**Product**
A four-wheel skid-steer ROS education rover with a lidar cabin.

**Who it is for**
- Colleges and universities, supplied by a specialist maker through robotics dealers.
- Students drive it by radio to record a map, then let its computer steer.
- A dealer must be able to change a wheel unit with hand tools.

**Volume**
- 300 a year.

**Size and load**
- At most 750 long, 650 wide and 650 mm high, for classroom doors and benches.
- At most 36 kg with the cabin, for two people to lift.
- Carries 10 kg on its deck, cabin included.
- At least 90 mm clear under the loaded body.

**Driving**
- At least 9 km/h on the level, and turns on the spot.
- Climbs a 15° ramp, and a 35 mm step at walking pace.
- Starts to brake within 1 s of losing its commands.
- Runs one hour at a mean draw of 250 W, from a 24 V supply.

**Rough handling and surroundings**
- Takes a 3 g jolt on any wheel (245 N).
- The nose can be lifted by its front edge with 150 N.
- IP22, -10 to 40 °C.

**Equipment it must take**
- Lidar, 98 mm across and 98 high, 0.92 kg, four M4 threads on a 70 mm circle underneath. It needs a clear view all round.
- Depth camera, 90 x 25 x 25 mm, two M3 threads 45 apart in its back, looking ahead.
- 14 inch display, 314 x 205 mm, VESA 75, readable by someone walking behind.
- Computer, 114 x 126 x 54 mm, with router, USB hub and CAN adapter.
- Teaching modules that bolt down with M5 along two lines 230 mm apart.

The designer's answer:

**What the wheels must do**

I plan on 29.5 kg: 23 for the base and 6.5 for the cabin. The remaining 3.5 kg of payload makes 33 kg, or 81 N a wheel, and about three times that is the 245 N jolt.

The 15° ramp is mild: 33 x 9.81 x sin 15° x 0.08 / 4 = 1.7 N m a wheel. Turning on the spot is harder, because every tyre scrubs sideways. The wheelbase is 452 with the arms down and 467 under full load, on a track of 490, so a wheel needs up to 467 / 490 x 0.8 x 81 N x 0.08 m = 4.9 N m at a friction of 0.8. Stretching the loaded wheelbase to about 571, the most that the length limit allows, would raise this to 6.0 N m. I keep the wheelbase shorter than the track.

**Motors in the wheels**

Geared motors in the frame, with belts along the suspension, would protect the motors. But the frame is 302 wide inside and the battery 124, which leaves 89 mm a side. A 150 W motor with its gearbox hardly fits across that, and the drive boards need the same space. Backlash would also spoil the odometry.

So each wheel holds a direct-drive motor: 4.4 N m at 8 A and 10 N m at 18 A. At 358 rpm the 160 mm tyre runs at 3.0 m/s, or 10.8 km/h, with 2.9 N m left. A turn on high-grip floor slightly exceeds the continuous rating, so a thermistor in the winding lets the drive cut back.

The air gap is only 0.5 mm, which sets the wheel's construction. Rim and covers are turned from 6061, with the locating bores made in one chucking. A 6003 and a 6001 bearing stand 78 mm apart. The 6003 locates the wheel both ways, and a wave washer preloads the 6001.

The fixed axle is C45, 16 mm with an 8 mm bore for the cable. At the clamp's edge the jolt gives 245 N x 53 mm / 333 mm³ = 39 MPa. A flat under the clamp takes the motor's reaction.

**Arms along the rover**

A rigid frame would lift a wheel on uneven floor and lose grip and odometry there. Arms across the rover have only 51 mm between frame and tyre. For 44 mm of travel, one that short would swing through about 51° and tip the wheel with it.

Arms along the rover keep the wheel upright. Mine are 121 mm long, swing 22.5° and give 44 mm. The front pair leads and the rear pair trails.

Each has a 115 mm shock with 15 mm of stroke and a 27 N/mm spring. About 44 N of sprung weight on a corner uses 4 mm of the stroke and 11 mm at the wheel. The buffer meets at 123 N, so the 245 N jolt lands on the buffer.

The wheel stands 114 mm outboard of its arm, and that is the hard load. I estimate 135 N m about the upright when a wheel hits a sill or step, still to be tested. With the arm 37° down, this splits into 81 N m of twist and 108 N m of bending. In the milled 6061 channel that makes about 205 MPa, against a yield of 275.

The arm's fork is milled too. Two M8 screws of class 10.9 hold it to the floor and two M5 screws to the walls beside it. A shim fills the 0.5 mm of play that lets it into the folded frame.

**A folded frame under a folded deck**

The frame is one 2 mm steel sheet, laser cut, folded and welded only at four ears. At 300 a year this needs no large tool, and steel takes the welds beside the forks. The white deck and its flared sides are one 2 mm aluminium sheet, so the hatch, on its foam gasket, is the only joint above the boards.

The deep faceted end covers and side fins are moulded in ABS, mostly with 1° of draft. Thermoforming would give the facets, but not the long cored bosses by which the end covers reach the frame.

The bumper is welded from 4 mm and 6 mm steel. Lifting the nose bends its two 4 mm arms at the frame's edge: 150 N x 163 mm / 363 mm³ = 67 MPa.

**The computer goes upstairs**

Computer on battery would need 54 + 72 = 126 mm in a frame only 103 mm deep. The computer and its units therefore ride in a cabin on two T-slot rails, 230 apart, which take the teaching modules when the cabin is off.

The cabin's floor and sides are welded aluminium, and the roof lifts off. The lidar stands on the roof. A folded bracket beneath it also holds the camera, so the two sensors share one piece. The display lies on the rear slope, 25° from upright.

A fan draws air up through the floor, and it leaves under the rear overhang. About 60 W of heat in 21 m³/h of free flow is a rise of some 9 K; the real flow will be lower.

**Power, stopping and leads**

The 24 V, 15 Ah battery lies low in the middle. Each branch has its own fuse. When the pack can't take braking energy, a 2.2 ohm resistor switches in at 31 V and takes 31² / 2.2 = 437 W.

There is no mechanical brake. After 0.5 s without commands the drives brake and hold. With the power button off, the motors' phases are shorted. That slows the rover but doesn't park it: on a 15° ramp it creeps at about 0.3 m/s. Two wheel chocks, not in the model yet, therefore come in the box, and a label on the deck, above the button and to its left, says that on a slope they go under the wheels before the rover is left or switched off.

Each motor lead runs through the axle and the arm's channel, then through a split gland. The openings pass its plugs, so a wheel comes off with its lead uncut.

**Order of assembly and service**

1. Build the four wheels, and the arms with their forks and shocks.
2. Fit the boards and resistor to the frame, then the forks and shims, then the wheels.
3. Draw in the leads and close the glands.
4. Add end covers, battery, bumper, deck, rails, fins, hatch and label.
5. Finish the cabin on the bench, plug it in and bolt it down through its removable side windows.

**Check against the brief**

The model below doesn't have the bars ahead of the tyres yet; they hold up its release, and so do the moulds' cost and the buyer's answer on the modules.

- Volume: folding, turning and milling suit 300 a year. The moulds for the six ABS pieces and the tyre are not costed, and have to be before release.
- Size: met. 580 wide and 548 high; 612 long with the arms down and 646 at full bump. The bars will add to that, with 750 - 646 = 104 mm left for both.
- Mass: to be weighed on the first rover. The plan is 29.5 kg, but adding up the pieces gives an estimated 32.6 kg, and the bars have to fit into the 3.4 kg left below 36. With 3.5 kg of payload that estimate makes 36.1 kg, which takes the ramp to 1.8 N m a wheel and the turn to 5.4, still within the motors' peak torque.
- Payload: met. The springs see roughly 53 N a corner against 123 N at the buffer. With all 10 kg over the frame's two tabs at one end, each sees 50 N x 38 mm / 32 mm³ = 59 MPa, against a yield of 235.
- Clearance: met, 105 mm under the bumper's screws when loaded. The arms' ends beside the wheels hang to 57 mm.
- Speed and ramp: met, 10.8 km/h and 1.7 of 4.4 N m.
- Turning on the spot: met within peak torque; long turns on high-grip floor are to be tested for heat.
- 35 mm step: to be tested, with the fork's joint.
- Loss of commands: the limit is set at 0.5 s; to be tested with the drives' software.
- Running time and supply: met, 24 V x 15 Ah / 250 W = 1.4 h with a new, warm pack; at -10 °C it is to be tested.
- Jolt: axle and arm hold, the axle with 39 MPa against C45's 305 or more, the arm with 245 N x 114 mm = 28 N m against the 135 above; shock, fork joint and frame to be tested.
- Nose lift: the bumper's arms hold a lift in the middle, 67 of 235 MPa. A lift at the bar's end puts 276 N on one arm, and 276 N x 146 mm / 181 mm³ = 222 MPa is too close to pass: the arms have to be made stronger along with the new bar. The welds and the frame's floor are to be tested.
- IP22 and temperature: to be tested.
- Equipment: met at the given fixings, and the lidar's window stands clear above roof and display. Reading the display while walking behind is to be tested.
- Teaching modules: partly missed. They bolt to the rails, but only in the cabin's place, because it covers nearly their whole length. A question for the buyer: may modules and cabin take turns? If not, longer rails or a shorter cabin have to be worked out.
- Wheel change: to be tested. Hand tools are enough, but the lead's gland lies about 50 mm in under the deck's edge, and the cabin and hatch must come off to reach it and the plugs. The battery and fuses have the same drawback.

One more weakness is the bumper. It lies 8 mm behind the tyres' front with the arms down, and about 14 mm at ride height. The tyres meet a wall first, and at peak torque they can climb it. To lead them at full bump, the bar must reach more than 646 / 2 - 298 = 25 mm further forward, span both tyres and keep its back clear of them as they rise, and the tail needs a bar as far out. The arms then have to be worked out again for the nose lift, also for one at the end of so wide a bar, which loads one arm far more than the other.

design.py (build123d, millimetres) builds the pieces and their assembly, and ends with product, the parts list, where each made piece names the folder of its shop programs. Its other words: bodies: what moves as one, the first standing still; joins: how the copies of a body hold; joints: a tree, each at 0 in the pose drawn; holds_by: the pair that keeps a setting, or hand, or load; stops: copies that meet at the end of a range; loops: pins that close a linkage; rolls: how it runs on the floor; springs: their two ends; cables: drawn only; order: each copy with the way it comes from, and how far; show: about six seconds of the product at work; along: threaded on before the wire is fixed; carries: the load of its use; yearly: how many are made in a year; spec: the ratings, loads, sizes and flows of such a product; drives: what moves each axis; tools: tool points with their payload. Part 1 of 4:

FILE: design.py
"""Four-wheel skid-steer teaching rover with hub motors, sprung arms and a lidar cabin. The nose points to -x."""
import functools
import math

from build123d import *


# ---------------------------------------------------------------- stance
WHEELBASE = 452
TRACK = 490
TYRE_R = 80
BELLY = 126  # underside of the tub, the origin of the body's pieces
CORNERS = [(-1, -1), (-1, 1), (1, -1), (1, 1)]
CORNER_NAMES = ["front left", "front right", "rear left", "rear right"]
SIDES = (-1, 1)

# ---------------------------------------------------------------- fastenings
PITCH = {3: 0.5, 4: 0.7, 5: 0.8, 8: 1.25}
CLEAR = {3: 3.4, 4: 4.5, 5: 5.5, 8: 9}
CAP_HEAD = {4: (7, 3), 5: (8.5, 4)}  # ISO 4762: head, key
BUTTON_HEAD = {3: (5.7, 1.65, 2), 4: (7.6, 2.2, 2.5), 5: (9.5, 2.75, 3), 8: (14, 4.4, 5)}  # ISO 7380: head, height, key
SUNK_HEAD = 6.72  # ISO 10642 M3
CLINCH = {3: (4.2, 6.3, 1.5), 4: (5.4, 7.9, 2), 5: (6.4, 8.7, 2)}  # shank, body, height
STANDOFF_D, STANDOFF_L = 4.2, 8
INSERT = {4: (5, 6), 5: (6, 8)}  # heat-set: hole, length
GLAND_D, GLAND_PITCH, GLAND_BORE, GLAND_L, GLAND_THREAD, GLAND_AF = 16, 1.5, 7, 22, 10, 20
GROMMET_BORE, GROMMET_HOLE, GROMMET_D, GROMMET_LIP = 8, 12, 16, 2
CLIP_D, CLIP_W, CLIP_T, CLIP_BEND, CLIP_REACH, CLIP_END, CLIP_GAP = 6, 10, 1.2, 1, 11, 16, 0.2  # P-clip: cable, band, and its legs from the cable
SHEET, BEND_R = 2, 2
BOARD_T = 1.6
LEAD_IN = 0.5

# ---------------------------------------------------------------- wheel: z runs outward from the middle of the tyre
TYRE_W, TYRE_SHOULDER, TYRE_STRETCH = 82, 11, 0.022
TREAD_PITCHES, TREAD_DEPTH, SIPE_W = 26, 0.7, 1.5
SIPES = [[(0, 17), (5, 25), (6.5, 43)], [(8, 5), (13, 10), (14.5, 21)]]  # round the tyre, across it
ZIGZAG = [(-8, -2), (-2, 1), (1, -2), (8, 1)]
RING_SIPES, RING_SIPE_W = (23, 27), 1
RIM_R, RIM_IN, RIM_OUT = 55.5, -37, 32
RIM_FLANGE_R, RIM_FLANGE_T = 63.5, 6.5
RIM_LINE_R, RIM_LINE_DEPTH = 55, 0.6
RIM_NECK_R, RIM_NECK_END = 42, -23
RIM_RELIEF_R = 46.5
MAGNET_RING_R, MAGNET_R, MAGNET_T, MAGNETS = 48, 42.5, 2.5, 30
MAGNET_FROM, MAGNET_TO = -14, 22
STATOR_R, STATOR_BORE_R, STATOR_SLOTS = 42, 25, 27
STACK_FROM, STACK_TO, WINDING = -12, 20, 5.5
STATOR_PIN, STATOR_PIN_OUT, STATOR_PIN_AT = (3, 8), 1.5, -4  # it clocks the teeth to the Hall sensors
BEAD_T, BEAD_SCREWS = 2, 10
OUTER_BEAD = (48.5, 51.5, 60)  # radius inside, of the screws, outside
INNER_BEAD = (56.5, 60, 66)
BEAD_TAP = 8
SPIGOT_L, SPIGOT_WALL, SPIGOT_PLAY = 7, 4.5, 0.02
O_RING_CORD, O_GROOVE_W, O_GROOVE_DEPTH, O_GROOVE_AT = 2, 2.7, 1.5, 3.3
OUTER_FLANGE_T = 3
HUB_R, HUB_TOP, HUB_FLOOR, CAP_TAP = 27, 38.5, 27.5, 6.6
BOSS_R, BOSS_TOP = 16.5, 44.5
CAP_R, CAP_DOME_R, CAP_FLAT_R, CAP_TOP, CAP_BRIM = 48, 43, 36.5, 41, 36.5
CAP_SCREW_R, CAP_SCREWS, CAP_BORE_R = 22.5, 3, BOSS_R + 0.1
CAP_POCKET_R = 34
INNER_FLANGE_R, INNER_FLANGE_T = 44, 2.5
COVER_SCREW_R, COVER_SCREWS, COVER_EAR_R, COVER_TAP = 49, 6, 4.5, 8.5
INNER_BOSS_R, INNER_BOSS_END, INNER_CONE_END, INNER_LIP_R = 21, -49, -43.5, 14.5
INNER_RING_R, INNER_RING_END = 24.5, -45.5
INNER_BEARING = (17, 35, 10)  # 6003
OUTER_BEARING = (12, 28, 8)  # 6001
INNER_PRESS, OUTER_PRESS, RACE_PLAY = 0.025, 0.02, 0.01  # the outer rings turn under the load and sit tight, P7; the inner ones stand and slide on, g6
WAVE_WASHER, WAVE_T, WAVE_H, OUTER_RELIEF_R, OUTER_RELIEF = (12.2, 16.8), 0.3, 1.4, 12, 1.4
BORE_CLIP, BORE_CLIP_GROOVE, BORE_CLIP_LAND = (1.5, 3.4, 5.4, 2.5, 6.8), (37, 1.6), 3  # DIN 472 35: thickness, back, lugs, plier holes, gap
AXLE_CLIP, AXLE_CLIP_GROOVE = (1, 2.3, 3.8, 1.7, 3.3), (16.2, 1.1)  # DIN 471 17, likewise
AXLE_D, AXLE_END, AXLE_FLAT, AXLE_BORE, AXLE_BORE_END = 16, -85, 6.5, 8, -20
AXLE_COLLAR_D, AXLE_SEAT_D, AXLE_SHOULDER_D, AXLE_STEP = 22, 20, 17, -50.5
CABLE_SLOT_W, CABLE_SLOT_L, CABLE_SLOT_AT = 7, 20, -25
KEY_W, KEY_L, KEY_AT, KEYWAY_DEPTH, KEYWAY_TOP = 6, 14, -2, 3.5, 12.8  # DIN 6885
CARRIER_FROM, CARRIER_HUB, CARRIER_R, CARRIER_ROOM_R = -20, (-10, 6), 27, 19
HALL_SCREW_R, HALL_SCREW_ANGLE, HALL_TAP = 23, 38, 6
HALL_R, HALL_SPAN = (19, 41.8), 104

# ---------------------------------------------------------------- arm: x runs from the pivot to the wheel, z is its top
ARM_ANGLE, ARM_L, ARM_W, ARM_H, ARM_Y = 37, 121, 24, 20, 131
CHANNEL_W, CHANNEL_FROM, CHANNEL_FLOOR, CHANNEL_R = 16, 17, 1, 6.5
EAR_R, EAR_Z, EAR_OUT, EYE_PIN_D = 10, 23, 18, 6
CLAMP_L, CLAMP_FROM, CLAMP_TO, CLAMP_ROOT_R, ARM_CHAMFER = 36, 33, 61, 8.5, 6
CLAMP_SCREW_X, CLAMP_SCREW_Y, CLAMP_TAP = 13, (39, 55), 9
CLAMP_CAP_T, CLAMP_GAP, CLAMP_SLOT = 12.5, 0.5, AXLE_D + 0.4
MOTOR_CABLE, ARM_CABLE_HOLE, SLEEVE_L = 6, 14, 20  # the hole passes the lead's MR30 and PH plugs
PIVOT_D, BUSH_D, BUSH_L, BUSH_FLANGE_D, BUSH_FLANGE_T = 10, 12, 12, 18, 1  # flanged composite bushes ISO 3547 in a bore H7
PIVOT_SEAT = PIVOT_D - 0.02  # the bushes run on a pin h6, which is pressed into bores P7 and shut in by the tub
SHOCK_L, SHOCK_ANGLE, SHOCK_STROKE = 115, 45, 15
SPRING_FROM, SPRING_L, SPRING_D, SPRING_WIRE, SPRING_COILS = 52, 45, 18.5, 3, 8
FORK_W, FORK_GAP, FORK_BACK, FORK_WALL, FORK_CHAMFER = 40, 26.2, -31, 16, 2.5
FORK_TOE, FORK_EDGE, FORK_ARCH_Z = 9, [(62, 47), (62, 50), (FORK_BACK, 50)], 32  # from the pivot
FORK_FOOT_SCREWS, FORK_FOOT_M, FORK_FOOT_TAP = [(FORK_BACK + FORK_WALL / 2, s * 11) for s in SIDES], 8, 17  # they keep the fork from turning when its wheel meets a step
FORK_WALL_SCREW, DOWEL_OVER = (44, 41), 0.012  # the shock's pin is m6 in bores H7, shut in by the tub
FORK_CABLE_Z, FORK_PLAY, SHIM = 19, 0.5, (16, 7, 20)  # the play lets it into the folded and coated tub, and a shim then fills it: its width, and its reach each way from the screw

ARM_WAY = Vector(math.cos(math.radians(ARM_ANGLE)), 0, -math.sin(math.radians(ARM_ANGLE)))
ARM_UP = Vector(-ARM_WAY.Z, 0, ARM_WAY.X)
SHOCK_WAY = Vector(math.cos(math.radians(SHOCK_ANGLE)), 0, -math.sin(math.radians(SHOCK_ANGLE)))
PIVOT = Vector(WHEELBASE / 2, ARM_Y, TYRE_R) - ARM_WAY * ARM_L - ARM_UP * (ARM_H / 2)
LOWER_EYE = PIVOT + ARM_WAY * ARM_L + ARM_UP * EAR_Z
UPPER_EYE = LOWER_EYE - SHOCK_WAY * SHOCK_L
FORK_FOOT = BELLY + SHEET - PIVOT.Z
WHEEL_OFFSET = TRACK / 2 - ARM_Y

# ---------------------------------------------------------------- body: z from the underside of the tub
TUB_Y, TUB_X, TUB_SHOULDER, TUB_H = 153, 135, (188, 66), 103
TUB_NOTCH = (111, 108.5)  # the floor's corners clear the arms
TUB_TAB_X, TUB_TAB_Y = (128, 176), 104
TUB_CHEEK_Y, TUB_CHEEK_W, TUB_CHEEK_SPAN = ARM_Y - FORK_W / 2 - FORK_PLAY, 26, (7, 77)  # the span runs up the sloping wall
BULKHEAD_Y, BULKHEAD_Z, BULKHEAD_WINDOW = 150.5, (70, 101), (116, 16)  # its ears close the tub over the forks and are welded to the side walls
EDGING_T, EDGING_LAP = 1, 3
DECK_Z, DECK_Y, DECK_FLARE = TUB_H + SHEET, 153.5, 35
DECK_NOSE = [(-210, 27), (-228, 37), (-228, 90), (-260, 112), (-260, DECK_Y)]
DECK_TAIL = [(245, DECK_Y), (252, 68), (238, 52), (142, 30)]
SKIRT_TAIL, SKIRT_KNEE, SKIRT_KNUCKLE = (236, 85.5), (-85, 50), (-189, 66)  # x and z on the flared side
SKIRT_FOOT, SKIRT_HEEL_X = (-137.5, 156.5, 2), -39.5
HATCH_X, HATCH_Y, HATCH_CORNER, HATCH_OPENING = (-171, 136), 92, 22, (-14, 280, 146)  # opening: middle, length, width
GASKET_T, GASKET_FITTED = 2, 1.4
HATCH_SCREWS = [(x, s * 82) for x in (-100, 80) for s in SIDES]
LABEL, LABEL_AT = (30, 70, 0.2), (225, -95)  # on the deck's tail, above the power button and to its left
WELL_X, WELL_MOUTH, WELL_WALL, WELL_SCREW_Y, CABIN_PLUG_L = -113, (70, 48), 2.5, 33, 40
WELL_DEPTH, WELL_DRIP, PEDESTAL = 46, 1, (26, 6)  # the socket stands above the well's floor
DRAIN_Y, DRAIN, DRAIN_HOSE, DRAIN_HOLE, SPOUT_L = -18, (4, 7), (6.4, 9.6), 12, 8  # spout and hose, inside and outside
RAIL_Y, RAIL_L, RAIL_W, RAIL_H = 115, 346, 40, 16
SLOT_W, SLOT_LIP, SLOT_ROOM_W, SLOT_DEPTH, RAIL_VOID = 8.2, 4.5, 16, 12.4, (14, 8, 12)  # T-slot 8; void: place, width, height
RAIL_SCREW_X = (-164, -140, 140, 164)
RAIL_CAP_L, RAIL_CAP_SLOPE, RAIL_CAP_WALL, RAIL_CAP_PEG, RAIL_CAP_NOTCH, DRAFT = 28, 8, 2.2, 10, 15, 1
RAIL_CAP_RIB, RAIL_CAP_GRIP = 1.4, 0.04
TONGUE_L, TONGUE_W, TONGUE_Z, TONGUE_HOLE = 17, 14, 5.8, 7.5
COVER_WALL, COVER_GAP, FIN_WALL, WELL_FLOOR = 2.4, 0.3, 3, 3
FASCIA_SET_BACK, FASCIA_BOSS, BOSS_D = 1.4, (119, 86), 12  # the boss: y and z
NOSE_TIP, NOSE_CHEEK, NOSE_CHIN, NOSE_THROAT = (-266, 153, 101), (-256, 145, 71), (-251, 55, 56), (-140, 7)
NOSE_SCOOP, NOSE_BROW = [(-246, 72), (-268, 130)], [(-232, 88, DECK_Z), (-246, 76, 98), (-256, 102, DECK_Z)]
LAMP_X, LAMP_STEPS, LAMP_STEP, LAMP_BAR_Y = -226, 5, 7, 30
LAMP_MOUTH = [(62, 78), (108, 73), (140, 73), (148, 97), (112, 97), (90, 94)]  # y and z at the front
LAMP_WINDOW = [(62, 82), (88, 78), (98, 78), (105, 92), (98, 92), (88, 91)]
LENS_SIZE, LAMP_Z = (216, 20, 3), 85
LAMP_BOARD, LAMP_SCREW_Y = (200, 22), 72
BADGE, BADGE_T = [(52, 58), (62, 67), (52, 76)], 1.5
BROW_SLOTS, BROW_SLOT_PITCH = 19, 6
SHOCK_NOTCH_X, SHOCK_NOTCH_Y, SHOCK_NOTCH_H = {-1: -210, 1: 195}, (119, 143), 48
TAIL_TOP, TAIL_CHIN, TAIL_THROAT, TAIL_Y = (241, TUB_H), (229, 61), (172, 33), (150, 106)  # half widths at the tub and at the tail
TAIL_GROOVES, TAIL_GROOVE_PITCH, TAIL_GROOVE_DEPTH, TAIL_GROOVE_FROM = 4, 22, 3.5, 160
PANEL_X, PANEL_Z, PANEL_SIZE, BUTTON_Y, CHARGE_Y, PANEL_HOLE, METER = 229, 81, (124, 25), -46, 46, 16.2, (36, 18)
FIN_TAIL_X, FIN_SCREW, FIN_FOOT_SCREW, FIN_TAB_T = 168, (161, 83), (-26, 141), 2.5
FIN_BLADE = [(FIN_TAIL_X, 181, 71), (-52, 191, 44), (8, 184, 35)]  # ridge at the tail, ridge at the front, lower edge
FIN_TAB = [(-5, -6), (4, -6), (6, -4), (4.5, 13), (-12, 14), (-7.5, -4)]  # from the screw, down the flare
FIN_SPIKE = [(-33.5, 173, -3), (-19, 166, -3)]
FIN_SCOOP, FIN_SCOOP_DEPTH = [(120, 67), (-54, 44), (-35, 4), (-29, 4), (-21, 39)], 1.2  # x and z
BUMPER_T, BUMPER_R, BUMPER_ROOT, BUMPER_KNEE, BUMPER_Y, BUMPER_ARM_W, BUMPER_RIB = 4, 4, -72, -238, 90, 26, 22
BUMPER_WEB, BUMPER_WEB_X = 22, (-200, -160)  # the arms widen toward the tub
BUMPER_TOP, BUMPER_TAB_X, BUMPER_STRUT_Y = (-260, 37), -284, (96, 130)
BUMPER_SCREWS = [(x, s * 75) for x in (-82, -122) for s in SIDES]
BAR_T, BAR_W, BAR_EDGE = 6, 17, [(-298, 49), (-281, 102), (-281, 150)]
BATTERY, BATTERY_PLAY, PAD_T, PAD_FITTED = (140, 124, 72), 1, 3, 2
STRAP_W, STRAP_FOOT, STRAP_LIP, STRAP_SCREWS = 70, 81, 16, [(a * 20, b * 74) for a, b in CORNERS]
DRIVE_BOARD, DRIVE_AT, DRIVE_HOLES = (88, 56), (47, 119), (80, 44)
MAIN_BOARD, MAIN_AT, MAIN_HOLES = (62, 176), 107, [(x, y) for x in (-26.5, 17) for y in (-83.5, 0, 83.5)]
DRIVE_PLUGS = {"power": (-39.5, 0), "bus in": (9, 24.6), "bus out": (21, 24.6), "phases": (13.5, 0), "hall": (8, -24)}
MAIN_PLUGS = {"battery": (-10, 0), "drive 1": (-23.5, -66), "drive 2": (-23.5, 66), "drive 3": (-8.5, -66), "drive 4": (-8.5, 66), "left bus": (-12, -81), "right bus": (-12, 81),
              "button": (26, -57), "charge": (24.6, -11.5), "meter": (27, -75.4), "receiver": (27, -45.5), "cabin": (9, 59), "lamp": (26, -67.3), "brake": (23.5, 18)}
BATTERY_PLUG_PITCH, DRIVE_PLUG_PITCH = 10.9, 5  # XT90 and XT30
RESISTOR, RESISTOR_FOOT, RESISTOR_HOLES, RESISTOR_UP = (40, 140, 20), 165, 153, 57  # on the rear wall, so far up its slope
LAMP_PLUG = (35, 0)
RECEIVER, RECEIVER_Y = (47, 26, 14), 86

# ---------------------------------------------------------------- cabin: from the middle of its underside
CABIN_X, CABIN_Y, CABIN_H, CABIN_LEAN, CABIN_SLOPE = -14, 148, 200, 7, 25
CABIN_FOOT_X, CABIN_SIDE_FOOT_X, CABIN_CHIN = 145, 106, (177, 110, 60)
CABIN_KNEE_Z, CABIN_BROW_Z, CABIN_TOP_X, CABIN_FLANGE, CABIN_RETURN_Z = 92, 182, 93, 22, 75
ROOF_T, ROOF_R, ROOF_INSET, ROOF_END_Z = 3, 4, 4.5, 65
ROOF_SCREWS = [(a * 60, b * 109) for a, b in CORNERS]
FLOOR_SCREWS = [(a * 80, b * RAIL_Y) for a, b in CORNERS]  # a key reaches them through the side windows
SIDE_WINDOW, WINDOW_R, PANE_LAP, PANE_PLAY = [(115, 73), (127, 92), (93, 160), (79, 169)], 6, 6, 0.3  # x and z
FRAME_T, FRAME_LEDGE, PANE_MAGNET, PANE_MAGNET_X, PANE_NOTCH = 1, 12, (8, 1), (100, 65), (8, 2)  # magnets along the sill and the head; the notch's radius and depth
FRONT_WINDOW, FRONT_PANE_T = [(96, 96), (108, 113), (100, 170)], 3  # y and z
CAMERA_SEAL_T, CAMERA_SEAL_W, CAMERA_PLAY, CAMERA_GRIP = 3, 6, 0.4, 0.3
LIDAR_D, LIDAR_BASE, LIDAR_WINDOW, LIDAR_H, LIDAR_SCREW_R, LIDAR_CABLE_HOLE = 98, 21, 87, 98, 35, 20
LIDAR_SEAL_R, LIDAR_SOCKET = 41.5, 12
CAMERA, CAMERA_BACK, CAMERA_Z, CAMERA_SCREW_Y, CAMERA_TAP = (90, 25, 25), -113, 156.5, 22.5, 3.8
DISPLAY, DISPLAY_Z, DISPLAY_RISE, VESA, DISPLAY_PLATE, DISPLAY_CABLE_HOLE = (314, 205, 10), 120, 15, 75, (130, 100, 6), (44, 24)
DISPLAY_SEAL_T, DISPLAY_SEAL_W = 8, 8
SHELF_Z, SHELF_X, SHELF_Y, SHELF_LEG_X, SHELF_FOOT = 84, (-114, 94), 75, 70, 96
SHELF_SCREWS = [(a * 55, b * 86) for a, b in CORNERS]
COMPUTER, COMPUTER_X, COMPUTER_SCREWS = (114, 126, 54), -53, 90
UNITS = {"Router": (64, 100, 24), "Converter": (74, 74, 32), "CAN adapter": (30, 56, 18), "USB hub": (40, 104, 22), "Lidar box": (44, 60, 24)}
UNITS_AT = {"Router": (57, 0, SHELF_Z), "Converter": (-45, -18, SHEET), "CAN adapter": (-112, 52, SHEET), "Lidar box": (40, 0, SHEET)}
HUB_WINDOW, CLIP_AT = (16, 78), (-59, 44)
UNIT_EAR = 6
FAN_AT, FAN_S, FAN_T, FAN_PITCH, FAN_BORE, FAN_HUB, FAN_STRUT, FAN_BLADES = (-111, -48), 50, 15, 40, 47.2, 25, 2.2, 7
VENT_W, VENT_PITCH, VENT_L, VENT_Y, INLET_SLOTS, OUTLET_SLOTS = 4, 6.5, 36, 82, 7, 5
SOCKETS = {"USB": (13, 6), "USB-C": (9, 4), "HDMI": (15, 6), "RJ45": (12, 9), "DC": (7, 7), "terminal": (8, 6)}
SOCKET_DEPTH = 6
ABOVE, BELOW, AHEAD, BEHIND, LEFT, RIGHT = (0, 0, 1), (0, 0, -1), (-1, 0, 0), (1, 0, 0), (0, -1, 0), (0, 1, 0)
PORTS = {  # each socket's kind, its face and its place on that face
    "Converter": {"in": ("terminal", ABOVE, -24, 18), "computer": ("terminal", ABOVE, 20, -24), "hub": ("terminal", ABOVE, 26, -12), "lidar": ("terminal", ABOVE, 26, 2),
                  "fan": ("terminal", ABOVE, -24, -24)},
    "CAN adapter": {"bus": ("terminal", ABOVE, 0, -14), "hub": ("USB", ABOVE, 0, 10)},
    "USB hub": {"in": ("DC", ABOVE, 0, -42), "computer": ("USB", ABOVE, 0, -28), "adapter": ("USB", ABOVE, 0, 14), "camera": ("USB", ABOVE, 0, 28), "router": ("USB", ABOVE, 0, 42),
                **{f"user {k + 1}": ("USB", BELOW, 0, y) for k, y in enumerate((-27, -9, 9, 27))}},
    "Lidar box": {"in": ("DC", ABOVE, 0, -18), "lidar": ("DC", ABOVE, 0, 0), "computer": ("RJ45", ABOVE, 0, 18)},
    "Router": {"in": ("USB-C", RIGHT, 16, 14), "computer": ("RJ45", RIGHT, -16, 14)},
    "Computer": {"in": ("DC", LEFT, 28, 16), "hub": ("USB", LEFT, -10, 16), "router": ("RJ45", RIGHT, 30, 26), "lidar": ("RJ45", RIGHT, 5, 26),
                 "video": ("HDMI", BEHIND, -12, 36), "display": ("USB", BEHIND, 12, 36),
                 "keyboard": ("USB", LEFT, -32, 34), "mouse": ("USB", LEFT, -10, 34)}}  # these two lie behind the left window
CAMERA_PORT, DISPLAY_PORTS = 6, {"video": ("HDMI", -12), "display": ("USB-C", 12)}

UP = (Align.CENTER, Align.CENTER, Align.MIN)
DOWN = (Align.CENTER, Align.CENTER, Align.MAX)


# ================================================================ helpers
def tan(degrees):
    return math.tan(math.radians(degrees))


def flip(point, x=1, y=1):
    """The point, mirrored to that end and side."""
    point = Vector(point)
    return Vector(point.X * x, point.Y * y, point.Z)


def across(half):
    """An outline in (x, y) from its half on the +y side."""
    return [*half, *((x, -y) for x, y in reversed(half))]


def along(half):
    """An outline in (x, y) from its half on the +x side."""
    return [*half, *((-x, y) for x, y in reversed(half))]


def outline(points, radius=0):
    """A polygon with rounded corners."""
    with BuildSketch() as sketch:
        with BuildLine():
            Polyline(*points, close=True)
        make_face()
        if radius:
            fillet(sketch.vertices(), radius)
    face = sketch.face()
    return face if face.normal_at().Z > 0 else -face


def turned(profile):
    """A body of revolution about z from (radius, z) points."""
    with BuildPart() as part:
        with BuildSketch(Plane.XZ):
            add(outline(profile))
        revolve(axis=Axis.Z)
    return part.part


def tube(inside, outside, start, end):
    return turned([(inside / 2, start), (outside / 2, start), (outside / 2, end), (inside / 2, end)])


def tap_drill_depth(size, depth):
    return depth + 3 * PITCH[size]


def tapped(size, depth):
    """The room of a blind tapped hole under z = 0, with the tap drill's point."""
    core, bottom = (size - PITCH[size]) / 2, -tap_drill_depth(size, depth)
    return turned([(0, 0), (size / 2, 0), (size / 2, -depth), (core, -depth), (core, bottom), (0, bottom - core * tan(31))])


def facing(point, way):
    """A place at the point with its z along the way."""
    return Plane(point, z_dir=way).location


def clipped(points, origin, way):
    """The polygon without what lies beyond origin along way."""
    kept = []
    for a, b in zip(points, points[1:] + points[:1]):
        over_a, over_b = round((a - origin).dot(way), 7), round((b - origin).dot(way), 7)
        if over_a <= 0:
            kept.append(a)
        if over_a * over_b < 0:
            kept.append(a + (b - a) * (over_a / (over_a - over_b)))
    return kept


def outward(points, a, b):
    """The way out of a flat polygon across the line from a to b."""
    way, edge = a - sum(points, Vector()) / len(points), (b - a).normalized()
    return (way - edge * way.dot(edge)).normalized()


def seamed(points, gaps):
    """The polygon with the numbered edges set back by their gaps."""
    kept = points
    for k, gap in gaps.items():
        way = outward(points, points[k], points[(k + 1) % len(points)])
        kept = clipped(kept, points[k] - way * gap, way)
    return kept


def folded(base, normal, flanges, thickness=SHEET, radius=BEND_R, relief=0.5):
    """Bent sheet from the sharp corners of one skin; the metal lies behind the base's normal.
    A flange is (number of the panel it hangs on, corners), and its first two corners lie on the fold."""
    panels, normals, folds = [[Vector(p) for p in base]], [Vector(normal).normalized()], []
    for parent, corners in flanges:
        corners = [Vector(p) for p in corners]
        a, b, n = corners[0], corners[1], normals[parent]
        out, on = outward(panels[parent], a, b), -outward(corners, a, b)
        angle = math.atan2(-on.dot(n), on.dot(out))
        skin_r = radius + thickness if angle > 0 else -radius
        setback = skin_r * math.tan(angle / 2)
        panels[parent] = clipped(panels[parent], a - out * setback, out)
        panels.append(clipped(corners, a + on * setback, -on))
        normals.append(n * math.cos(angle) + out * math.sin(angle))
        folds.append((parent, a - out * setback, out, a + on * setback, on, angle, skin_r))
    with BuildPart() as sheet:
        extrude(Face(Wire.make_polygon(panels[0])), thickness, dir=-normals[0])
        for child, (parent, start, out, end, on, angle, skin_r) in enumerate(folds, 1):
            n = normals[parent]
            line = n.cross(out)
            spans = [[(p - at).dot(line) for p in panels[k] if abs((p - at).dot(way)) < 1e-5] for k, at, way in ((parent, start, out), (child, end, on))]
            a, b = start + line * (max(map(min, spans)) + relief), start + line * (min(map(max, spans)) - relief)
            section = Face(Wire.make_polygon([a, b, b - n * thickness, a - n * thickness]))
            add(Solid.revolve(section, abs(math.degrees(angle)), Axis(start - n * skin_r, line * math.copysign(1, angle))))
            extrude(Face(Wire.make_polygon(panels[child])), thickness, dir=-normals[child])
    return sheet.part


def facet(a, b, c, way):
    """The plane through three corners that looks along way."""
    normal = (Vector(b) - Vector(a)).cross(Vector(c) - Vector(a))
    return Plane(a, z_dir=normal if normal.dot(Vector(way)) > 0 else -normal)


def ramp(a, b, way):
    """The plane across the robot through two (x, z) points that looks along way."""
    return facet((a[0], 0, a[1]), (b[0], 0, b[1]), (a[0], 1, a[1]), way)


def both_sides(*planes):
    return [Plane(flip(p.origin, y=s), z_dir=flip(p.z_dir, y=s)) for p in planes for s in SIDES]


def faceted(planes, wall=0):
    """The body behind all the planes, or the room inside it."""
    with BuildPart() as body:
        Box(700, 500, 400)
        for plane in planes:
            split(bisect_by=plane.offset(-wall), keep=Keep.BOTTOM)
    return body.part


def height_on(plane, x, z):
    """The point of a plane at that x and z."""
    o, n = plane.origin, plane.z_dir
    return Vector(x, o.Y - (n.X * (x - o.X) + n.Z * (z - o.Z)) / n.Y, z)


FLARE = Plane((0, DECK_Y, DECK_Z), x_dir=(1, 0, 0), z_dir=(0, 1, tan(DECK_FLARE)))
KNUCKLE, KNEE, SKIRT_END = (height_on(FLARE, *p) for p in (SKIRT_KNUCKLE, SKIRT_KNEE, SKIRT_TAIL))
SKIRT = facet(KNUCKLE, KNEE, SKIRT_FOOT, (0, 1, 0))
HEEL = height_on(SKIRT, SKIRT_HEEL_X, SKIRT_FOOT[2])
TUB_PROFILE = along([(TUB_X, 0), TUB_SHOULDER, (TUB_SHOULDER[0], TUB_H)])
CABIN_SIDE = Plane((0, CABIN_Y, 0), x_dir=(-1, 0, 0), z_dir=(0, 1, tan(CABIN_LEAN)))


def on_bulkhead(end, y, z):
    """A place on the outer face of the tub's front or rear bulkhead, looking out."""
    return Plane((end * TUB_SHOULDER[0], y, z), x_dir=(0, end, 0), z_dir=(end, 0, 0)).location


FASCIA_SCREWS = [on_bulkhead(a, b * FASCIA_BOSS[0], FASCIA_BOSS[1]) for a, b in CORNERS]
LAMP_SCREWS = [on_bulkhead(-1, s * LAMP_SCREW_Y, LAMP_Z) for s in SIDES]


def fin_screw(side):
    return facing(flip(height_on(FLARE, *FIN_SCREW), y=side), flip(FLARE.z_dir, y=side))


def panel_place(y):
    """A place on the rear fascia's face, looking out."""
    return Plane((PANEL_X, y, PANEL_Z), x_dir=(0, 1, 0), z_dir=BEHIND).location


def slope_x(z):
    return CABIN_CHIN[0] - (z - CABIN_CHIN[2]) * tan(CABIN_SLOPE)


def slope_plane(end, z):
    """The cabin's front or rear slope, with its origin at height z and its y up the slope."""
    return Plane((end * slope_x(z), 0, z), x_dir=(0, end, 0), z_dir=(end, 0, tan(CABIN_SLOPE)))


def on_side(x, z):
    return height_on(CABIN_SIDE, x, z)


CAB_TOP, CAB_BROW, CAB_KNEE = on_side(CABIN_TOP_X, CABIN_H), on_side(slope_x(CABIN_BROW_Z), CABIN_BROW_Z), on_side(slope_x(CABIN_KNEE_Z), CABIN_KNEE_Z)
CAB_HEEL, CAB_CHIN = on_side(CABIN_SIDE_FOOT_X, 0), Vector(CABIN_CHIN)
CAB_FOOT = height_on(facet(CAB_KNEE, CAB_HEEL, CAB_CHIN, (0, 1, 0)), CABIN_FOOT_X, 0)
DRIVE_PLACES = [Pos(a * DRIVE_AT[0], b * DRIVE_AT[1], STANDOFF_L) * Rot(0, 0, 90 - 90 * a) for a, b in CORNERS]
MAIN_PLACE = Pos(MAIN_AT, 0, STANDOFF_L)
BOARD_SCREWS = [*(place * Pos(a * DRIVE_HOLES[0] / 2, b * DRIVE_HOLES[1] / 2) for place in DRIVE_PLACES for a, b in CORNERS), *(MAIN_PLACE * Pos(*p) for p in MAIN_HOLES)]
FORK_FLOOR_SCREWS = [(a * (PIVOT.X + x), b * ARM_Y + y) for a, b in CORNERS for x, y in FORK_FOOT_SCREWS]
FORK_SIDE_SCREWS = [facing((a * (PIVOT.X + FORK_WALL_SCREW[0]), b * (TUB_Y if s == b else TUB_CHEEK_Y - SHEET), PIVOT.Z - BELLY + FORK_WALL_SCREW[1]), (0, s, 0)) for a, b in CORNERS for s in SIDES]
TUB_SLOPE = Vector(TUB_SHOULDER[0] - TUB_X, 0, TUB_SHOULDER[1]).normalized()
TUB_INWARD = Vector(-TUB_SLOPE.Z, 0, TUB_SLOPE.X)
SHIMS = [Plane((a * (PIVOT.X + FORK_WALL_SCREW[0]), b * TUB_CHEEK_Y, PIVOT.Z - BELLY + FORK_WALL_SCREW[1]), flip(TUB_INWARD, a), (0, b, 0)).location for a, b in CORNERS]
RESISTOR_PLACE = Plane(Vector(TUB_X, 0, 0) + TUB_SLOPE * RESISTOR_UP, x_dir=TUB_SLOPE, z_dir=TUB_INWARD).offset(SHEET).location
RESISTOR_SCREWS = [RESISTOR_PLACE * Pos(0, s * RESISTOR_HOLES / 2) for s in SIDES]
HATCH_Z, WELL_INSIDE = DECK_Z + GASKET_FITTED, [side + 2 * WELL_DRIP for side in WELL_MOUTH]
RAIL_SCREWS = [(x, s * RAIL_Y) for s in SIDES for x in RAIL_SCREW_X]
FIN_FOOT_SCREWS = [(FIN_FOOT_SCREW[0], s * FIN_FOOT_SCREW[1]) for s in SIDES]
CABIN_CABLE_X, CLIP_SCREW = WELL_X - CABIN_X, (CLIP_AT[0], CLIP_AT[1] + CLIP_REACH)
UNDERCUT = Plane(flip(CAB_FOOT + CAB_CHIN, y=0) / 2, x_dir=flip(CAB_CHIN - CAB_FOOT, y=0), z_dir=facet(CAB_FOOT, CAB_CHIN, flip(CAB_CHIN, y=-1), AHEAD).z_dir)  # the cabin's rear overhang, looking in
UNIT_PLACES = {**{name: Pos(point) for name, point in UNITS_AT.items()}, "USB hub": UNDERCUT.offset(SHEET).location}


def unit_screws(*names):
    """The places of the screws in the ears of the cabin's boxes."""
    return [UNIT_PLACES[name] * Pos(0, s * (UNITS[name][1] / 2 + UNIT_EAR)) for name in names for s in SIDES]


FLOOR_UNITS = ("Converter", "CAN adapter", "Lidar box", "USB hub")
FAN_HOLES = [(a * FAN_PITCH / 2, b * FAN_PITCH / 2) for a, b in CORNERS]
FAN_SCREWS = [(FAN_AT[0] + x, FAN_AT[1] + y) for x, y in FAN_HOLES]


# ================================================================ wheel
def tyre_body(inset):
    """The tyre before its tread and bore, less a skin."""
    with BuildPart() as body:
        Cylinder(TYRE_R - inset, TYRE_W - 2 * inset)
        fillet(body.edges().filter_by(GeomType.CIRCLE), TYRE_SHOULDER - inset)
    return body.part


@functools.cache
def make_tyre():
    """Solid rubber, stretched onto the rim and held between its flange and the outer bead ring."""
    pitch = 2 * math.pi * TYRE_R / TREAD_PITCHES
    with BuildPart() as sipes:
        with BuildSketch(Plane.YZ.offset(TYRE_R - 6)):
            for side in SIDES:
                for line in SIPES:
                    path = [(s - pitch / 2 + (side > 0) * pitch / 2 - 4, side * z) for s, z in line]
                    add(outline([*path, *((s + SIPE_W, z) for s, z in reversed(path))]))
            add(outline([*ZIGZAG, *((s, z + SIPE_W) for s, z in reversed(ZIGZAG))]))
        extrude(amount=10)
        add(tyre_body(TREAD_DEPTH), mode=Mode.SUBTRACT)
    outer_seat, flange_seat = RIM_OUT + OUTER_FLANGE_T, RIM_IN + RIM_FLANGE_T
    bore, step = (round(r * (1 - TYRE_STRETCH), 1) for r in (RIM_R, RIM_FLANGE_R))
    with BuildPart() as tyre:
        add(tyre_body(0))
        add(turned([(0, -TYRE_W), (INNER_BEAD[2] + 0.3, -TYRE_W), (INNER_BEAD[2] + 0.3, RIM_IN), (step, RIM_IN), (step, flange_seat), (bore, flange_seat),
                    (bore, outer_seat), (OUTER_BEAD[2] + 0.3, outer_seat), (OUTER_BEAD[2] + 0.3, outer_seat + BEAD_T), (OUTER_BEAD[2] + 5, TYRE_W / 2), (0, TYRE_W / 2)]), mode=Mode.SUBTRACT)
        with Locations(*((0, 0, side * z) for side in SIDES for z in RING_SIPES)):
            add(tube(2 * (TYRE_R - TREAD_DEPTH / 2), 2 * TYRE_R + 2, -RING_SIPE_W / 2, RING_SIPE_W / 2), mode=Mode.SUBTRACT)
        with PolarLocations(0, TREAD_PITCHES):
            add(sipes.part, mode=Mode.SUBTRACT)
    return tyre.part


RIM_OUTSIDE = [(RIM_FLANGE_R - LEAD_IN, RIM_IN), (RIM_FLANGE_R, RIM_IN + LEAD_IN), (RIM_FLANGE_R, RIM_IN + RIM_FLANGE_T), (RIM_R, RIM_IN + RIM_FLANGE_T), (RIM_R, RIM_OUT - LEAD_IN), (RIM_R - LEAD_IN, RIM_OUT)]
RIM_INSIDE = [(MAGNET_RING_R + LEAD_IN, RIM_OUT), (MAGNET_RING_R, RIM_OUT - 1), (MAGNET_RING_R, MAGNET_FROM), (RIM_RELIEF_R, MAGNET_FROM), (RIM_RELIEF_R, RIM_NECK_END), (RIM_NECK_R, RIM_NECK_END),
              (RIM_NECK_R, RIM_IN + 1), (RIM_NECK_R + LEAD_IN, RIM_IN)]


def make_rim():
    with BuildPart() as rim:
        add(turned(RIM_OUTSIDE + RIM_INSIDE))
        add(turned([(RIM_LINE_R - RIM_LINE_DEPTH, RIM_IN), (RIM_LINE_R + RIM_LINE_DEPTH, RIM_IN), (RIM_LINE_R, RIM_IN + RIM_LINE_DEPTH)]), mode=Mode.SUBTRACT)
        with Locations((0, 0, RIM_OUT)), PolarLocations(OUTER_BEAD[1], BEAD_SCREWS):
            add(tapped(3, BEAD_TAP), mode=Mode.SUBTRACT)
        with Locations(Pos(0, 0, RIM_IN) * Rot(180, 0, 0)):
            with PolarLocations(COVER_SCREW_R, COVER_SCREWS):
                add(tapped(4, COVER_TAP), mode=Mode.SUBTRACT)
            with PolarLocations(INNER_BEAD[1], BEAD_SCREWS):
                Hole(3 / 2, RIM_FLANGE_T)
    return rim.part


def spigot(bore_r, face, way):
    """The outside of a cover's spigot from its end to the flange, with its lead-in."""
    r = bore_r - SPIGOT_PLAY
    return [(r - LEAD_IN, face + way * SPIGOT_L), (r, face + way * (SPIGOT_L - LEAD_IN)), (r, face)]


def o_ring_groove(bore_r, face, way):
    with BuildPart() as groove:
        with Locations((0, 0, face + way * O_GROOVE_AT)):
            Cylinder(bore_r + 1, O_GROOVE_W)
            Cylinder(bore_r - O_GROOVE_DEPTH, O_GROOVE_W, mode=Mode.SUBTRACT)
    return groove.part


OUTER_SEAT_R, OUTER_SEAT_END = (OUTER_BEARING[1] - OUTER_PRESS) / 2, RIM_OUT + OUTER_BEARING[2]
OUTER_ROOM_END = OUTER_SEAT_END + OUTER_RELIEF
OUTER_COVER_BACK = [*spigot(MAGNET_RING_R, RIM_OUT, -1), (RIM_R - 0.1, RIM_OUT)]
OUTER_COVER_FRONT = [(RIM_R - 0.1, RIM_OUT + OUTER_FLANGE_T), (HUB_R + 2, RIM_OUT + OUTER_FLANGE_T), (HUB_R, HUB_TOP), (BOSS_R, HUB_TOP), (BOSS_R, BOSS_TOP - LEAD_IN), (BOSS_R - LEAD_IN, BOSS_TOP)]
OUTER_COVER_INSIDE = [(OUTER_RELIEF_R, OUTER_ROOM_END), (OUTER_RELIEF_R, OUTER_SEAT_END), (OUTER_SEAT_R, OUTER_SEAT_END), (OUTER_SEAT_R, HUB_FLOOR + LEAD_IN), (OUTER_SEAT_R + LEAD_IN, HUB_FLOOR),
                      (MAGNET_RING_R - SPIGOT_WALL, HUB_FLOOR), (MAGNET_RING_R - SPIGOT_WALL, RIM_OUT - SPIGOT_L)]


def make_outer_cover():
    """Closes the motor; the cap's threads are blind, so that nothing passes the O-ring."""
    with BuildPart() as cover:
        add(turned([*OUTER_COVER_BACK, *OUTER_COVER_FRONT, (0, BOSS_TOP), (0, OUTER_ROOM_END), *OUTER_COVER_INSIDE]))
        add(o_ring_groove(MAGNET_RING_R, RIM_OUT, -1), mode=Mode.SUBTRACT)
        with PolarLocations(OUTER_BEAD[1], BEAD_SCREWS):
            Hole(CLEAR[3] / 2)
        with Locations((0, 0, HUB_TOP)), PolarLocations(CAP_SCREW_R, CAP_SCREWS):
            add(tapped(4, CAP_TAP), mode=Mode.SUBTRACT)
    return cover.part


INNER_FACE, INNER_SEAT_END, INNER_BLANK_R = RIM_IN - INNER_FLANGE_T, RIM_IN - INNER_BEARING[2], COVER_SCREW_R + COVER_EAR_R + 0.5
INNER_SEAT_R, INNER_FLOOR = (INNER_BEARING[1] - INNER_PRESS) / 2, RIM_IN + BORE_CLIP_GROOVE[1] + BORE_CLIP_LAND
INNER_COVER_BACK = [*spigot(RIM_NECK_R, RIM_IN, 1), (INNER_BLANK_R, RIM_IN)]
INNER_COVER_FRONT = [(INNER_BLANK_R, INNER_FACE), (RIM_NECK_R - 3, INNER_FACE), (INNER_RING_R, INNER_CONE_END), (INNER_RING_R, INNER_RING_END), (INNER_BOSS_R, INNER_RING_END),
                     (INNER_BOSS_R, INNER_BOSS_END + 1), (INNER_BOSS_R - 1, INNER_BOSS_END)]
INNER_COVER_INSIDE = [(INNER_LIP_R, INNER_BOSS_END), (INNER_LIP_R, INNER_SEAT_END), (INNER_SEAT_R, INNER_SEAT_END), (INNER_SEAT_R, INNER_FLOOR - LEAD_IN), (INNER_SEAT_R + LEAD_IN, INNER_FLOOR),
                      (RIM_NECK_R - SPIGOT_WALL, INNER_FLOOR), (RIM_NECK_R - SPIGOT_WALL, RIM_IN + SPIGOT_L)]


def inner_cover_outline():
    """The flange with its six ears."""
    with BuildSketch() as flange:
        Circle(INNER_FLANGE_R)
        with PolarLocations(COVER_SCREW_R - COVER_EAR_R, COVER_SCREWS):
            SlotCenterToCenter(2 * COVER_EAR_R, 2 * COVER_EAR_R)
        fillet([v for v in flange.vertices() if abs(math.hypot(v.X, v.Y) - INNER_FLANGE_R) < 0.01], 3.5)
    return flange.face()


def make_inner_cover():
    """Its bearing locates the wheel: it lies between the lip and a circlip here, and between the collar and a circlip on the axle."""
    with BuildPart() as cover:
        add(turned(INNER_COVER_BACK + INNER_COVER_FRONT + INNER_COVER_INSIDE))
        with Locations((0, 0, RIM_IN)):
            Cylinder(BORE_CLIP_GROOVE[0] / 2, BORE_CLIP_GROOVE[1], align=UP, mode=Mode.SUBTRACT)
        add(o_ring_groove(RIM_NECK_R, RIM_IN, 1), mode=Mode.SUBTRACT)
        extrude(inner_cover_outline(), -TYRE_W, mode=Mode.INTERSECT)
        with PolarLocations(COVER_SCREW_R, COVER_SCREWS):
            Hole(CLEAR[4] / 2)
    return cover.part


CAP_UNDER = RIM_OUT + OUTER_FLANGE_T + 0.2
CAP_OUTSIDE = [(CAP_R, CAP_UNDER), (CAP_R, CAP_BRIM), (CAP_DOME_R, CAP_BRIM), (CAP_DOME_R - 2.5, CAP_TOP - 1.7), (CAP_FLAT_R, CAP_TOP)]
CAP_INSIDE = [(CAP_BORE_R, CAP_TOP), (CAP_BORE_R, HUB_TOP), (CAP_POCKET_R, HUB_TOP), (CAP_POCKET_R, CAP_UNDER)]


def make_wheel_cap():
    with BuildPart() as cap:
        add(turned(CAP_OUTSIDE + CAP_INSIDE))
        with PolarLocations(CAP_SCREW_R, CAP_SCREWS):
            Hole(CLEAR[4] / 2)
    return cap.part


def bead_ring(inside, screws, outside):
    with BuildPart() as ring:
        with BuildSketch():
            Circle(outside)
            Circle(inside, mode=Mode.SUBTRACT)
            with PolarLocations(screws, BEAD_SCREWS):
                Circle(CLEAR[3] / 2, mode=Mode.SUBTRACT)
        extrude(amount=BEAD_T)
    return ring.part


def make_outer_bead_ring():
    return bead_ring(*OUTER_BEAD)


def make_inner_bead_ring():
    return bead_ring(*INNER_BEAD)


def steps(*lands):
    """The profile of a stepped shaft from (diameter, from, to) that fall away from its end, each with a lead-in."""
    return [p for d, a, b in lands for way in [math.copysign(LEAD_IN, b - a)] for p in ((d / 2 - LEAD_IN, a), (d / 2, a + way), (d / 2, b))]


AXLE_TIP, INNER_JOURNAL, OUTER_JOURNAL = OUTER_SEAT_END, INNER_BEARING[0] - RACE_PLAY, OUTER_BEARING[0] - RACE_PLAY
AXLE_SHOULDER = RIM_OUT - WAVE_H  # the wave washer lies on it and preloads both bearings
STATOR_JOURNAL = AXLE_SEAT_D + 0.04
AXLE_FLAT_SPAN = (CLAMP_FROM - WHEEL_OFFSET - 0.2, CLAMP_TO - WHEEL_OFFSET + 0.2)
AXLE_INNER = [*steps((AXLE_D - 0.04, AXLE_END, AXLE_STEP - 1)), (AXLE_D / 2 - 0.02, AXLE_STEP), (INNER_JOURNAL / 2, AXLE_STEP + 1), (INNER_JOURNAL / 2, RIM_IN), (AXLE_COLLAR_D / 2, RIM_IN)]
AXLE_OUTER = [*steps((OUTER_JOURNAL, AXLE_TIP, AXLE_SHOULDER)), (AXLE_SHOULDER_D / 2, AXLE_SHOULDER), (AXLE_SHOULDER_D / 2, CARRIER_HUB[1] + 2),
              *steps((STATOR_JOURNAL, CARRIER_HUB[1] + 2, CARRIER_HUB[0])), (AXLE_COLLAR_D / 2, CARRIER_HUB[0])]


def make_axle():
    """Fixed hollow axle: the flat takes the motor's reaction, and the cable leaves by the slot and the bore."""
    with BuildPart() as axle:
        add(turned([(AXLE_BORE / 2, AXLE_END), *AXLE_INNER, *reversed(AXLE_OUTER), (0, AXLE_TIP), (0, AXLE_BORE_END + AXLE_BORE / 2 * tan(20)), (AXLE_BORE / 2, AXLE_BORE_END)]))
        add(tube(AXLE_CLIP_GROOVE[0], AXLE_COLLAR_D, INNER_SEAT_END - AXLE_CLIP_GROOVE[1], INNER_SEAT_END), mode=Mode.SUBTRACT)
        with BuildSketch(Plane.YZ.offset(AXLE_FLAT)):
            with Locations((0, sum(AXLE_FLAT_SPAN) / 2)):
                Rectangle(AXLE_D, AXLE_FLAT_SPAN[1] - AXLE_FLAT_SPAN[0])
        with BuildSketch(Plane.YZ):
            with Locations((0, CABLE_SLOT_AT)):
                SlotOverall(CABLE_SLOT_L, CABLE_SLOT_W, rotation=90)
        with BuildSketch(Plane.YZ.offset(AXLE_SEAT_D / 2 - KEYWAY_DEPTH)):
            with Locations((0, KEY_AT)):
                SlotOverall(KEY_L, KEY_W, rotation=90)
        extrude(amount=AXLE_D, mode=Mode.SUBTRACT)
    return axle.part


CARRIER_OUTSIDE = [(CARRIER_R, CARRIER_FROM), (CARRIER_R, STACK_FROM), (STATOR_BORE_R - 0.02, STACK_FROM), (STATOR_BORE_R - 0.02, STACK_TO - LEAD_IN), (STATOR_BORE_R - LEAD_IN, STACK_TO)]
CARRIER_INSIDE = [(CARRIER_ROOM_R + 2, STACK_TO), (CARRIER_ROOM_R + 2, CARRIER_HUB[1]), (AXLE_SEAT_D / 2, CARRIER_HUB[1]), (AXLE_SEAT_D / 2, CARRIER_HUB[0] + LEAD_IN), (AXLE_SEAT_D / 2 + LEAD_IN, CARRIER_HUB[0]),
                  (CARRIER_ROOM_R, CARRIER_HUB[0]), (CARRIER_ROOM_R, CARRIER_FROM)]
HALL_SCREWS = [Rot(0, 0, s * HALL_SCREW_ANGLE) * Pos(HALL_SCREW_R, 0) for s in SIDES]
STATOR_PIN_SEAT = facing((STATOR_PIN[1] - STATOR_PIN_OUT - STATOR_BORE_R, 0, STATOR_PIN_AT), AHEAD)


def make_stator_carrier():
    with BuildPart() as carrier:
        add(turned(CARRIER_OUTSIDE + CARRIER_INSIDE))
        Box(KEYWAY_TOP, KEY_W, TYRE_W, align=(Align.MIN, Align.CENTER, Align.CENTER), mode=Mode.SUBTRACT)
        with Locations(*(place * Pos(0, 0, CARRIER_FROM) * Rot(180, 0, 0) for place in HALL_SCREWS)):
            add(tapped(3, HALL_TAP), mode=Mode.SUBTRACT)
        with Locations(STATOR_PIN_SEAT):
            Cylinder(STATOR_PIN[0] / 2, STATOR_PIN[1], align=UP, mode=Mode.SUBTRACT)
    return carrier.part

def make_hall_board():
    with BuildPart() as board:
        with BuildSketch(Plane.XZ.rotated((0, 0, -HALL_SPAN / 2))):
            with Locations((HALL_R[0], 0)):
                Rectangle(HALL_R[1] - HALL_R[0], BOARD_T, align=Align.MIN)
        revolve(axis=Axis.Z, revolution_arc=HALL_SPAN)
        with Locations(*HALL_SCREWS):
            Hole(3.2 / 2)
    return board.part


def make_stator():
    """The laminated stack of the frameless motor, with its index notch under a tooth."""
    with BuildPart() as stator:
        with BuildSketch(Plane.XY.offset(STACK_FROM)):
            Circle(STATOR_R)
            Circle(STATOR_BORE_R, mode=Mode.SUBTRACT)
            Rectangle(STATOR_BORE_R + STATOR_PIN_OUT + 0.3, STATOR_PIN[0] + 0.05, align=(Align.MAX, Align.CENTER), mode=Mode.SUBTRACT)
            with PolarLocations(0, STATOR_SLOTS):
                add(outline(across([(28.5, 1.4), (39, 2.6), (40, 0.9), (STATOR_R + 1, 0.9)])), mode=Mode.SUBTRACT)
        extrude(amount=STACK_TO - STACK_FROM)
    return stator.part


def make_windings():
    """A coil round each tooth, joined by the ring of their links."""
    stack, middle = STACK_TO - STACK_FROM, (STACK_FROM + STACK_TO) / 2
    with BuildPart() as coil:
        with BuildSketch(Plane.YZ.offset(29)):
            RectangleRounded(6.2, stack + 2 * WINDING, 3)
            Rectangle(4.1, stack, mode=Mode.SUBTRACT)
        extrude(amount=9)
    with BuildPart() as windings:
        with Locations((0, 0, middle)), PolarLocations(0, STATOR_SLOTS, 180 / STATOR_SLOTS):
            add(coil.part)
        add(turned([(27.5, STACK_TO + 0.5), (30, STACK_TO + 0.5), (30, STACK_TO + 2), (27.5, STACK_TO + 2)]))
    return windings.part


def make_magnet_ring():
    with BuildPart() as ring:
        with BuildSketch(Plane.XY.offset(MAGNET_FROM)):
            Circle(MAGNET_RING_R - 0.02)
            Circle(MAGNET_R, mode=Mode.SUBTRACT)
            with PolarLocations(MAGNET_R, MAGNETS):
                Rectangle(2 * MAGNET_T, 0.8, mode=Mode.SUBTRACT)
        extrude(amount=MAGNET_TO - MAGNET_FROM)
    return ring.part


# ================================================================ suspension
def arm_plan():
    """The arm from above, with the stub that carries the axle."""
    end, start = ARM_L + CLAMP_L / 2, ARM_L - CLAMP_L / 2
    with BuildSketch() as plan:
        add(outline([(-ARM_H / 2, -ARM_W / 2), (end, -ARM_W / 2), (end, CLAMP_TO), (start, CLAMP_TO), (start, ARM_W / 2), (-ARM_H / 2, ARM_W / 2)]))
        fillet(plan.vertices().sort_by_distance((start, ARM_W / 2, 0))[0], CLAMP_ROOT_R)
    return plan.face()


CLAMP_SCREWS = [(s * CLAMP_SCREW_X, y) for s in SIDES for y in CLAMP_SCREW_Y]
AXLE_GROOVE_FROM = WHEEL_OFFSET + AXLE_END


def swing_arm(hand):
    """A channel that hides the motor cable, with the shock's ears and the lower half of the axle clamp."""
    top, end = ARM_H / 2, ARM_L + CLAMP_L / 2
    with BuildPart() as arm:
        extrude(arm_plan(), top, both=True)
        with BuildSketch(Plane.XZ):
            Circle(top)
            add(outline([(0, -top), (end - ARM_CHAMFER, -top), (end, ARM_CHAMFER - top), (end, top), (0, top)]))
        extrude(amount=2 * CLAMP_TO, both=True, mode=Mode.INTERSECT)
        with BuildSketch(Plane.XZ.offset(-EAR_OUT)):
            with Locations((ARM_L, EAR_Z)):
                Circle(EAR_R)
                Rectangle(2 * EAR_R, EAR_Z, align=(Align.CENTER, Align.MAX))
        extrude(amount=EAR_OUT + ARM_W / 2)
        with BuildSketch(Plane.XY.offset(CHANNEL_FLOOR)):
            with Locations((CHANNEL_FROM, 0)):
                RectangleRounded(2 * ARM_L, CHANNEL_W, CHANNEL_R, align=(Align.MIN, Align.CENTER))
        extrude(amount=3 * EAR_Z, mode=Mode.SUBTRACT)
        with Locations(facing((ARM_L, AXLE_GROOVE_FROM, top), (0, 1, 0))):
            Sphere(AXLE_D / 2, mode=Mode.SUBTRACT)
            Cylinder(AXLE_D / 2, CLAMP_TO, align=UP, mode=Mode.SUBTRACT)
            Cylinder(ARM_CABLE_HOLE / 2, CLAMP_TO, align=DOWN, mode=Mode.SUBTRACT)
        with Locations(facing((ARM_L, 0, EAR_Z), (0, 1, 0))):
            Hole(5 / 2, CLAMP_TO)
            Cylinder(EYE_PIN_D / 2, ARM_W, align=DOWN, mode=Mode.SUBTRACT)
        with Locations(*(facing((0, s * ARM_W / 2, 0), (0, s, 0)) for s in SIDES)):
            CounterSinkHole(BUSH_D / 2, BUSH_D / 2 + BUSH_FLANGE_T, ARM_W / 2, 90)  # the chamfer clears the bend of the bush's flange
        with Locations(*((ARM_L + x, y, top) for x, y in CLAMP_SCREWS)):
            add(tapped(5, CLAMP_TAP), mode=Mode.SUBTRACT)
        if hand < 0:
            mirror(about=Plane.XZ, mode=Mode.REPLACE)
    return arm.part


def make_left_arm():
    """Front left and rear right."""
    return swing_arm(1)


def make_right_arm():
    """Front right and rear left."""
    return swing_arm(-1)


CLAMP_MIDDLE = (CLAMP_FROM + CLAMP_TO) / 2


def make_axle_clamp():
    """Presses on the axle's flat, between its two shoulders, with its screws at 3 N m; the origin lies on the axle's axis."""
    with BuildPart() as clamp:
        with Locations((0, 0, CLAMP_GAP)):
            Box(CLAMP_L, CLAMP_TO - CLAMP_FROM, CLAMP_CAP_T, align=UP)
        Box(CLAMP_SLOT, CLAMP_TO, 2 * AXLE_FLAT, mode=Mode.SUBTRACT)
        with Locations(*((x, y - CLAMP_MIDDLE) for x, y in CLAMP_SCREWS)):
            Hole(CLEAR[5] / 2)
    return clamp.part


FORK_EYE = (UPPER_EYE.X - PIVOT.X, UPPER_EYE.Z - PIVOT.Z)
FORK_SIDE = [(FORK_BACK, FORK_FOOT), (FORK_TOE, FORK_FOOT), *FORK_EDGE]


def make_pivot_fork():
    """Carries the arm's pin and the shock's upper pin in a roofed pocket that shuts the tub's corner; the origin lies on the pivot."""
    with BuildPart() as fork:
        with BuildSketch(Plane.XZ):
            add(outline(FORK_SIDE))
        extrude(amount=FORK_W / 2, both=True)
        chamfer(fork.faces().sort_by(Axis.Z)[0].edges().filter_by(Axis.X) + fork.faces().sort_by(Axis.X)[0].edges().filter_by(Axis.Z), FORK_CHAMFER)
        with BuildSketch(Plane.YZ.offset(FORK_BACK + FORK_WALL)):
            with Locations((0, (FORK_ARCH_Z + FORK_FOOT) / 2)):
                SlotCenterToCenter(FORK_ARCH_Z - FORK_FOOT, FORK_GAP, rotation=90)
        extrude(amount=ARM_L, mode=Mode.SUBTRACT)
        for (x, z), d in (((0, 0), PIVOT_SEAT), (FORK_EYE, EYE_PIN_D)):
            with Locations(*(facing((x, s * FORK_W / 2, z), (0, s, 0)) for s in SIDES)):
                CounterSinkHole(d / 2, d / 2 + LEAD_IN, FORK_W / 2, 90)
        with Locations(facing((FORK_WALL_SCREW[0], 0, FORK_WALL_SCREW[1]), (0, 1, 0))):
            Hole(5 / 2, FORK_W)
        with Locations(facing((FORK_BACK, 0, FORK_CABLE_Z), (-1, 0, 0))):
            Hole(GLAND_D / 2, FORK_WALL)
        with Locations(*(facing((x, y, FORK_FOOT), (0, 0, -1)) for x, y in FORK_FOOT_SCREWS)):
            add(tapped(FORK_FOOT_M, FORK_FOOT_TAP), mode=Mode.SUBTRACT)
    return fork.part


def shock_eye(width):
    with BuildPart() as eye:
        Cylinder(7, 12, rotation=(90, 0, 0))
        Cylinder(5, width, rotation=(90, 0, 0))
        chamfer([edge for s in SIDES for edge in eye.faces().sort_by(Axis.Y)[min(s, 0)].edges()], LEAD_IN)
    return eye.part


def make_shock_body():
    """The origin is the upper eye, and the shock hangs along -z."""
    seat, end = -SPRING_FROM, -SPRING_FROM - 16
    with BuildPart() as body:
        add(turned([(0, -5), (5, -5), (8.5, -10), (8.5, seat + 13), (8, seat + 13), (8, seat + 5), (10, seat + 5), (10, seat), (6, seat), (6, end), (2.55, end), (2.55, end + 4), (4.55, end + 4),
                    (4.55, seat - 4 + 2 * SHOCK_STROKE), (0, seat - 4 + 2 * SHOCK_STROKE)]))
        add(shock_eye(FORK_GAP - 0.2))
        Cylinder(EYE_PIN_D / 2 + 0.03, FORK_W, rotation=(90, 0, 0), mode=Mode.SUBTRACT)
    return body.part
